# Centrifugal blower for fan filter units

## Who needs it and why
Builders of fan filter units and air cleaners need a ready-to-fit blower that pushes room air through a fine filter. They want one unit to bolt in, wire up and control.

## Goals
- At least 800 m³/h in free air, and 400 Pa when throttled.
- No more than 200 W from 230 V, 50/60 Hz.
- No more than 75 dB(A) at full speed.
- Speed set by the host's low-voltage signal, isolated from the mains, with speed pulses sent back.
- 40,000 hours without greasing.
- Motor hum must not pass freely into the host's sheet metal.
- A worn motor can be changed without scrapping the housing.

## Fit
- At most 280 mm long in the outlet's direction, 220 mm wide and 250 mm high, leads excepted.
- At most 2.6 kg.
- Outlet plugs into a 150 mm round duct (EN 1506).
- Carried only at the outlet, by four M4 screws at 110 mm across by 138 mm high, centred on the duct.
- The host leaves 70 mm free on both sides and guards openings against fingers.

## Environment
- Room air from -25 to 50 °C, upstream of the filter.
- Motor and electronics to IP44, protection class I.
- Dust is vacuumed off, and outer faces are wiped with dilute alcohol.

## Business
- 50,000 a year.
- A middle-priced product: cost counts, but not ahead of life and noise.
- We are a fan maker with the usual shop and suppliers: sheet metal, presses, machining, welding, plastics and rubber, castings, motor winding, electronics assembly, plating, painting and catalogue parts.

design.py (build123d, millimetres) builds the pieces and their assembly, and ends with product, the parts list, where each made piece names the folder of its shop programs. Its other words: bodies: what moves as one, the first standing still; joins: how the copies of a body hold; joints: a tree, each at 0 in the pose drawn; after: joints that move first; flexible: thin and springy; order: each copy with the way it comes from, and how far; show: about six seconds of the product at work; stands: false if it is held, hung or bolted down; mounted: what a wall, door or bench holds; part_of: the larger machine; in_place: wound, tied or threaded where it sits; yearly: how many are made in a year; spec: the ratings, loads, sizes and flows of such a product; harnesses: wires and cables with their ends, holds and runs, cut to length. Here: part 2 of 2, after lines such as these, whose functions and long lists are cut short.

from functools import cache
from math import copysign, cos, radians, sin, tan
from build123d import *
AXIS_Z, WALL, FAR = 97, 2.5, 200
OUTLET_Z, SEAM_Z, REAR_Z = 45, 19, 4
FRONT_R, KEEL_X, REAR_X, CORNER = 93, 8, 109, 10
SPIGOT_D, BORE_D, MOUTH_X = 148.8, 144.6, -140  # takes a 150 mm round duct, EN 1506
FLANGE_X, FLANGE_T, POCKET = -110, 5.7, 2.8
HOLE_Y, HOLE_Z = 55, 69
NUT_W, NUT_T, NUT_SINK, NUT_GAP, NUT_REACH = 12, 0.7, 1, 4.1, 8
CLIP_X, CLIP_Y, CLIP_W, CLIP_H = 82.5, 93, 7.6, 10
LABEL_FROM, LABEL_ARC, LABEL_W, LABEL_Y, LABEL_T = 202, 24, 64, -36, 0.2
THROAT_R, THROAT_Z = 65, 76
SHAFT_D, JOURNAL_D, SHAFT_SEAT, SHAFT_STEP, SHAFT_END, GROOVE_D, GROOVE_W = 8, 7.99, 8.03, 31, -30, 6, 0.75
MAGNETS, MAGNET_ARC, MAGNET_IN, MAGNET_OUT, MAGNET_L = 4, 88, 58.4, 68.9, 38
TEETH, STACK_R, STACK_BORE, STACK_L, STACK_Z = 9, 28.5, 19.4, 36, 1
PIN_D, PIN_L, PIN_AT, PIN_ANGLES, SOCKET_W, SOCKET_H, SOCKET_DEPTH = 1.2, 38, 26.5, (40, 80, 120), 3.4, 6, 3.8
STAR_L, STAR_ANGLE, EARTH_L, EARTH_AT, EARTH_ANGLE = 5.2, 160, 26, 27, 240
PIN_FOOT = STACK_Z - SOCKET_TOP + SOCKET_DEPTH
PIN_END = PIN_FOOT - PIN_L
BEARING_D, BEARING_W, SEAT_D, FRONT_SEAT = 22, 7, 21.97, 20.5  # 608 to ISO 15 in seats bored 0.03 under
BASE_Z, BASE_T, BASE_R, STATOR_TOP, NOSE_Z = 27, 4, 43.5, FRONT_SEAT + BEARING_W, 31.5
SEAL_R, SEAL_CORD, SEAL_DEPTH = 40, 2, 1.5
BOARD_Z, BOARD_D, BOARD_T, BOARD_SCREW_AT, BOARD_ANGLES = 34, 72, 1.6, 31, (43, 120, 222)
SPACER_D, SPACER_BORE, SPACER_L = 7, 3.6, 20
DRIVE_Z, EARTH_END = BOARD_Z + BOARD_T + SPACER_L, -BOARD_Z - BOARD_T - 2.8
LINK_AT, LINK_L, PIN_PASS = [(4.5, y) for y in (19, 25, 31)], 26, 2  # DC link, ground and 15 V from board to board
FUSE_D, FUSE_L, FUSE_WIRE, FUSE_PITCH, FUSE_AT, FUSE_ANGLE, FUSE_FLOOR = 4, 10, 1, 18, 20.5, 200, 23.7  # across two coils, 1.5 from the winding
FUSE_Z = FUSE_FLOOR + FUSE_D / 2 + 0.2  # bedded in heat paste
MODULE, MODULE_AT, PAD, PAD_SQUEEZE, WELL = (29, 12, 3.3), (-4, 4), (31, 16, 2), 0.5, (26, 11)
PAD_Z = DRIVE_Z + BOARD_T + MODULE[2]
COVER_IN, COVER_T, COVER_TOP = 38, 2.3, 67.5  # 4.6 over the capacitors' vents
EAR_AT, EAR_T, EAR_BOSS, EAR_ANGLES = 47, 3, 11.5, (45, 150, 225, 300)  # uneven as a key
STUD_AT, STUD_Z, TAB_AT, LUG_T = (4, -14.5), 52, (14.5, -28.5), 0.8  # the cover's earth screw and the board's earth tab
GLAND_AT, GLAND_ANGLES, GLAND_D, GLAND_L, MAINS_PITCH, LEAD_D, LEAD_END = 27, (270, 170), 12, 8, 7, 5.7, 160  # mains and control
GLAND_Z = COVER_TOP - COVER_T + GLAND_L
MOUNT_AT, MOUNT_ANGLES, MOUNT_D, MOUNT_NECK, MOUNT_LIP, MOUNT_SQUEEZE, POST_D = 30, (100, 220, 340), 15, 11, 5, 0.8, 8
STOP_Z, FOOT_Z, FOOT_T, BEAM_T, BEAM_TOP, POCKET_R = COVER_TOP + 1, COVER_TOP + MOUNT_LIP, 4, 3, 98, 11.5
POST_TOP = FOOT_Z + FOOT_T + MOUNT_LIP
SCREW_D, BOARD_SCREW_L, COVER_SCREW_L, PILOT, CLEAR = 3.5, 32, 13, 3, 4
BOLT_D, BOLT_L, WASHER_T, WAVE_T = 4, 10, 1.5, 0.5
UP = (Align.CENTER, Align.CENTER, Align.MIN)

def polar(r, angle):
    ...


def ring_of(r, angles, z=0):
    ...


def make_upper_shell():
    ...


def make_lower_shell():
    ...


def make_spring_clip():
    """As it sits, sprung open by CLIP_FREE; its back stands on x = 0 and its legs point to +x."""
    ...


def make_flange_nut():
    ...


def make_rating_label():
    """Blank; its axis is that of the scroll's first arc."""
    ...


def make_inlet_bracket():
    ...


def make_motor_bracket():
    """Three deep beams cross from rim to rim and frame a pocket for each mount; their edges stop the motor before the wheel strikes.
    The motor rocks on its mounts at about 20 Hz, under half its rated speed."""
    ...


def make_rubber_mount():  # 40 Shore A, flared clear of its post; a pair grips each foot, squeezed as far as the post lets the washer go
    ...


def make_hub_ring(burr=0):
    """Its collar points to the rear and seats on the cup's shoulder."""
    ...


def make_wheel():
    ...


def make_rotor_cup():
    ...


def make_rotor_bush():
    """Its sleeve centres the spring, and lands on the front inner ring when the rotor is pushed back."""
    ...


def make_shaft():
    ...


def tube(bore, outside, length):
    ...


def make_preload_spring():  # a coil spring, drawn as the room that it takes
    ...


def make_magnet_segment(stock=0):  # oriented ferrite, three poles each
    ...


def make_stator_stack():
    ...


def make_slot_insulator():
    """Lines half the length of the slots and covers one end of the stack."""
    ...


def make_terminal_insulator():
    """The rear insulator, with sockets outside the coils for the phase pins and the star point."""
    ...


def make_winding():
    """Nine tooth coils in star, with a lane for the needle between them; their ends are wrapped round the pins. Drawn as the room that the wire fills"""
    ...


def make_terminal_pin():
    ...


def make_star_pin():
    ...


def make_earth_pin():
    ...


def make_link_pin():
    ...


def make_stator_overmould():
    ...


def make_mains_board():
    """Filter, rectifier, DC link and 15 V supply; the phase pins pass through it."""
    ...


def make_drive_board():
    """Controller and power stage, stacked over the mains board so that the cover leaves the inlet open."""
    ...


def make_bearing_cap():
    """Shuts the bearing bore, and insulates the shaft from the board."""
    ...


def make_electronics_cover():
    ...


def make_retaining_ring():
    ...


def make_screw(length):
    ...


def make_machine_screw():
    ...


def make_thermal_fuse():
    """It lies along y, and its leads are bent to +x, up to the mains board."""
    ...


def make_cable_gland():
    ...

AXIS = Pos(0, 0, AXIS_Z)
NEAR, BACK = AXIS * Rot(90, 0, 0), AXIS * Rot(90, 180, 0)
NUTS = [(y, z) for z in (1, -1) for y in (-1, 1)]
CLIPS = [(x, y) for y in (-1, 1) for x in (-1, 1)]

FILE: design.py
if __name__ == "__main__":
    clip, nut, terminal, mount, gland, magnet = make_spring_clip(), make_flange_nut(), make_terminal_pin(), make_rubber_mount(), make_cable_gland(), make_magnet_segment()
    board_screw, cover_screw, bolt = make_screw(BOARD_SCREW_L), make_screw(COVER_SCREW_L), make_machine_screw()
    inner, outer, washer = tube(SHAFT_D, 12.5, BEARING_W), tube(13, BEARING_D, BEARING_W), tube(4.3, MOUNT_D, WASHER_T)
    link, spacer = make_link_pin(), tube(SPACER_BORE, SPACER_D, SPACER_L)
    core = NEAR * Pos(0, 0, STACK_Z)
    assembly = Compound(children=[
        AXIS * make_lower_shell(),  # Lower shell-1
        AXIS * make_upper_shell(),  # Upper shell-1
        *[AXIS * Pos(x * CLIP_X, y * CLIP_Y, SEAM_Z) * Rot(90, -90 * y, 0) * clip for x, y in CLIPS],  # Spring clip
        *[AXIS * Pos(FLANGE_X + NUT_SINK, y * HOLE_Y, OUTLET_Z + z * HOLE_Z) * Rot(0, 90, 90 + 90 * z) * nut for y, z in NUTS],  # Flange nut
        NEAR * Pos(KEEL_X, FRONT_R - AXIS_Z, -LABEL_Y) * Rot(0, 0, LABEL_FROM) * make_rating_label(),  # Rating label-1
        NEAR * make_inlet_bracket(),  # Inlet bracket-1
        BACK * make_motor_bracket(),  # Motor bracket-1
        *[BACK * Pos(p) * Rot(a, 0, 0) * mount for a, z in ((180, FOOT_Z), (0, FOOT_Z + FOOT_T)) for p in ring_of(MOUNT_AT, MOUNT_ANGLES, z)],  # Rubber mount
        *[BACK * Pos(p) * washer for p in ring_of(MOUNT_AT, MOUNT_ANGLES, POST_TOP)],  # Mount washer
        NEAR * make_wheel(),  # Wheel-1
        NEAR * make_hub_ring(),  # Hub ring-1
        NEAR * make_rotor_cup(),  # Rotor cup-1
        NEAR * make_rotor_bush(),  # Rotor bush-1
        NEAR * make_shaft(),  # Shaft-1
        *[core * place * magnet for place in PolarLocations(0, MAGNETS)],  # Magnet segment
        NEAR * Pos(0, 0, STATOR_TOP) * make_preload_spring(),  # Preload spring-1
        BACK * Pos(0, 0, BASE_Z) * make_retaining_ring(),  # Retaining ring-1
        *[NEAR * Pos(0, 0, z) * inner for z in (FRONT_SEAT, -BASE_Z)],  # Bearing inner ring
        *[NEAR * Pos(0, 0, z) * outer for z in (FRONT_SEAT, -BASE_Z)],  # Bearing outer ring
        core * make_stator_stack(),  # Stator stack-1
        core * make_slot_insulator(),  # Slot insulator-1
        core * make_terminal_insulator(),  # Terminal insulator-1
        core * make_winding(),  # Winding-1
        *[NEAR * Pos(p) * terminal for p in ring_of(PIN_AT, PIN_ANGLES, PIN_END)],  # Terminal pin
        NEAR * Pos(*polar(PIN_AT, STAR_ANGLE), PIN_FOOT - STAR_L) * make_star_pin(),  # Star pin-1
        NEAR * Pos(*polar(EARTH_AT, EARTH_ANGLE), EARTH_END) * make_earth_pin(),  # Earth pin-1
        NEAR * make_stator_overmould(),  # Stator overmould-1
        BACK * Pos(0, 0, BOARD_Z) * make_mains_board(),  # Mains board-1
        BACK * Rot(0, 0, FUSE_ANGLE) * Pos(FUSE_AT, 0, FUSE_Z) * Rot(0, -90, 0) * make_thermal_fuse(),  # Thermal fuse-1
        *[BACK * Pos(*p, DRIVE_Z - (SPACER_L + LINK_L) / 2) * link for p in LINK_AT],  # Link pin
        *[BACK * Pos(p) * spacer for p in ring_of(BOARD_SCREW_AT, BOARD_ANGLES, BOARD_Z + BOARD_T)],  # Board spacer
        BACK * Pos(0, 0, DRIVE_Z) * make_drive_board(),  # Drive board-1
        BACK * Pos(*MODULE_AT, DRIVE_Z + BOARD_T) * Box(*MODULE, align=UP),  # Power module-1
        BACK * Pos(*MODULE_AT, PAD_Z) * Box(*PAD, align=UP),  # Thermal pad-1
        BACK * make_bearing_cap(),  # Bearing cap-1
        BACK * Pos(0, 0, BASE_Z - SEAL_DEPTH / 2) * Torus(SEAL_R, SEAL_CORD / 2),  # O-ring-1
        BACK * make_electronics_cover(),  # Electronics cover-1
        *[BACK * Pos(p) * gland for p in ring_of(GLAND_AT, GLAND_ANGLES, GLAND_Z)],  # Cable gland
        *[BACK * Pos(p) * board_screw for p in ring_of(BOARD_SCREW_AT, BOARD_ANGLES, DRIVE_Z + BOARD_T)],  # Board screw
        *[BACK * Pos(p) * cover_screw for p in ring_of(EAR_AT, EAR_ANGLES, BASE_Z + EAR_T)],  # Cover screw
        *[BACK * Pos(p) * bolt for p in ring_of(MOUNT_AT, MOUNT_ANGLES, POST_TOP + WASHER_T)],  # Mount screw
        BACK * Pos(*STUD_AT, STUD_Z - LUG_T - WAVE_T) * tube(4.3, 9, WAVE_T),  # Earth washer-1
        BACK * Pos(*STUD_AT, STUD_Z - LUG_T - WAVE_T) * Rot(180, 0, 0) * bolt,  # Earth screw-1
    ])


def copies(name, count):
    return [f"{name}-{n + 1}" for n in range(count)]


def made(name, material, finish, **more):
    return {name: {"folder": name.lower().replace(" ", "_"), "material": material, "finish": finish, **more}}


def put(names, way, travel):
    return {"put": [names] if isinstance(names, str) else names, "from": way, "travel": travel}


def behind(x, y, z):
    """A point of the electronics, in the product's frame."""
    return [-x, z, AXIS_Z + y]


def lead(name, board, pads, inside, gland, kind, cores):
    """A flying lead, soldered to the board and gripped by its gland"""
    place = polar(GLAND_AT, GLAND_ANGLES[gland - 1])
    return {"name": name, "after": "Board screw-1",  # soldered in before the board is fitted, and longer outside than drawn
            "ends": {"board": {"board": board, "ref": pads}, "host": {"by": "open", "at": behind(*place, LEAD_END), "out": FRONT, "after": "Cover screw-1"}},
            "holds": {"gland": {"by": f"Cable gland-{gland}", "at": behind(*place, GLAND_Z + 18), "along": REAR, "after": "Cover screw-1"}},
            "runs": [["board", inside, "gland", 70, "host"]],
            "cables": [{"kind": kind, "d": LEAD_D, "from": "board", "to": "host", "cores": [[net, str(n), str(n), colour, amps] for n, (net, colour, amps) in enumerate(cores, 1)]}]}


FRONT, REAR, ABOVE, BELOW = [0, -1, 0], [0, 1, 0], [0, 0, 1], [0, 0, -1]
BLACK = "#2b2d33 plastic"
WINDING_PINS = [*copies("Terminal pin", 3), "Star pin-1"]

product = {
    "name": "Double-inlet centrifugal blower, 146 mm, EC motor",
    "yearly": 50000,
    "part_of": "fan filter unit",
    "pieces": {
        **made("Lower shell", "PP-GF30", BLACK),
        **made("Upper shell", "PP-GF30", BLACK),
        **made("Spring clip", "stainless spring steel 301", "stainless steel", flexible=True),
        **made("Rating label", "polyester film", "white plastic"),
        **made("Inlet bracket", "PP-GF30", "black plastic"),
        **made("Motor bracket", "PP-GF30", "black plastic"),
        **made("Rubber mount", "rubber EPDM", "black rubber"),
        **made("Wheel", "PP-GF30", "white plastic"),
        **made("Hub ring", "steel DC01", "zinc steel"),
        **made("Rotor cup", "steel DC01", "zinc steel"),
        **made("Rotor bush", "cold-heading steel C10C", "zinc steel"),
        **made("Shaft", "stainless steel 420", "stainless steel"),
        **made("Magnet segment", "ceramic ferrite magnet", "dark grey ceramic"),
        **made("Preload spring", "spring steel", "blackened steel"),
        **made("Stator stack", "electrical steel M400-50A", "steel"),
        **made("Slot insulator", "PBT-GF30 V0", "white plastic"),
        **made("Terminal insulator", "PBT-GF30 V0", "white plastic"),
        **made("Winding", "copper winding", "copper"),
        **made("Terminal pin", "brass C260", "tin"),
        **made("Star pin", "brass C260", "tin"),
        **made("Earth pin", "brass C260", "tin"),
        **made("Stator overmould", "BMC", "black plastic"),
        **made("Mains board", "FR4", "green"),
        **made("Link pin", "brass C260", "tin"),
        **made("Drive board", "FR4", "green"),
        **made("Electronics cover", "aluminium A380", "aluminium"),
        **made("Bearing cap", "PBT-GF30 V0", "black plastic"),
        "Power module": {"bought": "three-phase bridge module FSB50550AS, 500 V, loses 2.2 W", "material": "epoxy moulding compound", "finish": "black plastic", "grams": 3},
        "Thermal pad": {"bought": "thermal gap pad 31 x 16 x 2, adhesive on one side, 3 W/mK, 5 kV", "material": "silicone", "finish": "grey rubber", "grams": 3},
        "Thermal fuse": {"bought": "one-shot thermal fuse 4 x 10, axial leads, 250 V, 10 A, opens at 152 C", "material": "brass C260", "finish": "tin", "grams": 0.6},
        "Flange nut": {"bought": "U-type clip nut M4 for 4 mm panels", "material": "spring steel", "finish": "zinc steel", "grams": 2.5, "flexible": True,
                       "threads": [{"male": False, "d": 4, "pitch": 0.7, "from": [0, 0, NUT_GAP], "to": [0, 0, NUT_GAP + 4]}]},
        "Mount washer": {"bought": "mudguard washer 4.3 x 15 x 1.5", "material": "steel", "finish": "zinc steel", "grams": 1.9},
        "Earth washer": {"bought": "DIN137 M4"},
        "Bearing inner ring": {"bought": "BEARING 608"},  # 608-2Z, shielded and greased for life
        "Bearing outer ring": {"bought": "BEARING 608"},
        "Retaining ring": {"bought": "DIN6799 6"},
        "O-ring": {"bought": "ORING 78x2"},
        "Cable gland": {"bought": "GLAND M12"},
        "Board spacer": {"bought": "round spacer 3.6 x 7 x 20", "material": "PA6", "finish": "white plastic", "grams": 0.7},
        "Board screw": {"bought": "TAPPING 3.5x32"},  # both with a cutting flute for BMC (type BT)
        "Cover screw": {"bought": "TAPPING 3.5x13"},
        "Mount screw": {"bought": "ISO7045 M4x10"},  # with a locking patch
        "Earth screw": {"bought": "ISO7045 M4x10"},
    },
    "bodies": {"housing": ["Lower shell-1"],
               "rotor": ["Wheel-1", "Hub ring-1", "Rotor cup-1", "Rotor bush-1", "Shaft-1", *copies("Magnet segment", MAGNETS), "Preload spring-1", "Retaining ring-1", *copies("Bearing inner ring", 2)]},
    "joins": [
        *[[c, shell, "snap"] for c in copies("Spring clip", 4) for shell in ("Lower shell-1", "Upper shell-1")],
        *[[c, "Upper shell-1" if z > 0 else "Lower shell-1", "clamp"] for c, (y, z) in zip(copies("Flange nut", 4), NUTS)],
        ["Rating label-1", "Lower shell-1", "glue"],  # its own pressure-sensitive adhesive
        ["Wheel-1", "Hub ring-1", "overmould"],
        ["Hub ring-1", "Rotor cup-1", "press"],
        ["Rotor bush-1", "Rotor cup-1", "weld"],  # a projection weld, drawn without its projections
        ["Shaft-1", "Rotor bush-1", "press"],
        *[[c, "Rotor cup-1", "glue"] for c in copies("Magnet segment", MAGNETS)],
        ["Bearing cap-1", "Stator overmould-1", "glue"],
        ["Power module-1", "Drive board-1", "solder"],
        ["Thermal pad-1", "Power module-1", "glue"],
        ["Thermal fuse-1", "Mains board-1", "solder"],
        *[[c, "Stator overmould-1", "press"] for c in copies("Bearing outer ring", 2)],
        *[["Stator overmould-1", c, "overmould"] for c in ["Stator stack-1", "Winding-1", "Slot insulator-1", "Terminal insulator-1", "Earth pin-1", *WINDING_PINS]],
        *[[c, to, how] for c in WINDING_PINS for to, how in (("Terminal insulator-1", "press"), ("Winding-1", "solder"))],
        ["Earth pin-1", "Stator stack-1", "press"],
        *[[c, "Mains board-1", "solder"] for c in [*copies("Link pin", 3), "Earth pin-1"]],
        *[[c, "Drive board-1", "solder"] for c in [*copies("Link pin", 3), *copies("Terminal pin", 3)]],
    ],
    "joints": [{"name": "spin", "type": "hinge", "on": "housing", "moves": "rotor", "at": [0, 0, AXIS_Z], "axis": FRONT}],
    "order": [
        {"group": "core", "steps": [
            {"put": ["Stator stack-1"]}, put("Slot insulator-1", FRONT, 25), put("Terminal insulator-1", REAR, 25), put(WINDING_PINS, REAR, 10),
            {"put": ["Winding-1"], "in_place": "wound"}, put("Earth pin-1", REAR, 10),
            put("Stator overmould-1", FRONT, 75)]},  # moulded round the core, not pushed on
        {"group": "wheel", "steps": [{"put": ["Hub ring-1"]}, put("Wheel-1", FRONT, 90)]},  # moulded round the ring, not pushed on
        {"group": "rotor", "steps": [  # the bare cup stands on its rim while the wheel is pressed home; the whole is then balanced
            {"put": ["Rotor cup-1"]}, put("Rotor bush-1", REAR, 65), put("Shaft-1", FRONT, 75), put(copies("Magnet segment", MAGNETS), REAR, 45), put("@wheel", FRONT, 120)]},
        {"group": "mains", "steps": [{"put": ["Mains board-1"]}, put(copies("Link pin", 3), REAR, 10), put("Thermal fuse-1", FRONT, 20)]},
        {"group": "drive", "steps": [{"put": ["Drive board-1"]}, put("Power module-1", REAR, 30)]},
        {"group": "cover", "steps": [{"put": ["Electronics cover-1"]}, put(copies("Cable gland", 2), REAR, 20), put("Earth washer-1", FRONT, 30), put("Earth screw-1", FRONT, 40)]},
        {"group": "motor", "steps": [
            {"put": ["@core"]},
            put(["Bearing outer ring-1", "Bearing inner ring-1"], FRONT, 20), put(["Bearing outer ring-2", "Bearing inner ring-2"], REAR, 20),
            put("Preload spring-1", FRONT, 20), put("@rotor", FRONT, 110), put("Retaining ring-1", [1, 0, 0], 10),
            put("Bearing cap-1", REAR, 50), put("@mains", REAR, 45), put(copies("Board spacer", 3), REAR, 45),
            put("@drive", REAR, 45), put(copies("Board screw", 3), REAR, 50), put("Thermal pad-1", REAR, 40), put("O-ring-1", REAR, 50),
            put("@cover", REAR, 50), put(copies("Cover screw", 4), REAR, 60)]},
        {"group": "fan", "steps": [
            {"put": ["@motor"]}, put(copies("Rubber mount", 6)[:3], REAR, 25), put("Motor bracket-1", REAR, 40), put(copies("Rubber mount", 6)[3:], REAR, 30),
            put(copies("Mount washer", 3), REAR, 30), put(copies("Mount screw", 3), REAR, 40)]},
        {"put": ["Lower shell-1"]}, put("@fan", ABOVE, 160), put("Inlet bracket-1", ABOVE, 160), put("Upper shell-1", ABOVE, 100),
        put(copies("Spring clip", 4)[:2], FRONT, 15), put(copies("Spring clip", 4)[2:], REAR, 15),
        put(copies("Flange nut", 4)[:2], ABOVE, 25), put(copies("Flange nut", 4)[2:], BELOW, 25), put("Rating label-1", [-0.8, 0, -0.6], 10),
    ],
    # Class I: the earth core reaches the stack through its pin and the cover through the link; 2 mm of overmould and cap insulate the rotor
    "harnesses": [lead("Mains lead", "Mains board-1", "J1", 54, 1, "3x0.75 cable", [("PE", "green-yellow", 0), ("N", "blue", 1.4), ("L", "brown", 1.4)]),
                  lead("Control lead", "Drive board-1", "J2", 33, 2, "3x0.25 cable", [("TACH", "white", 0.01), ("PWM", "yellow", 0.01), ("COM", "blue", 0.02)]),
                  {"name": "Earth link", "after": "Earth screw-1",  # long enough to plug on before the cover shuts
                   "ends": {"stud": {"on": "Earth screw-1", "by": "ring M4", "at": behind(*STUD_AT, STUD_Z), "out": [1, 0, 0], "row": FRONT},
                            "tab": {"on": "Mains board-1", "by": "spade 4.8", "at": behind(*TAB_AT, BOARD_Z + BOARD_T + 1), "out": REAR, "after": "@cover"}},
                   "runs": [["stud", 68, behind(*polar(COVER_IN - 4, GLAND_ANGLES[0]), DRIVE_Z), "tab"]],
                   "wires": [["PE", "stud.1", "tab.1", "0.75 mm2 green-yellow silicone"]]}],
    "spec": {"size": [249, 199, 226], "grams": 2300, "volts": 230, "watts": 170, "rpm": 2600, "ip": 44, "celsius": [-25, 50],
             "flows": [{"of": "air", "bar": 0.005, "in": [0, y, AXIS_Z - 50], "out": [MOUTH_X + 5, 0, AXIS_Z + OUTLET_Z]} for y in (-THROAT_Z, THROAT_Z)],
             "mates": [["Upper shell-1", "150 mm duct", [MOUTH_X, 0, AXIS_Z + OUTLET_Z], [-1, 0, 0]], *[[c, "M4"] for c in copies("Flange nut", 4)]]},
    "show": [{"move": {"spin": 180}, "seconds": 1.5}, {"move": {"spin": 1440}, "seconds": 4.5, "steady": True}],
    "stands": False,
    "mounted": ["Lower shell-1", "Upper shell-1"],  # by the flange; the host also guards the open inlets
}
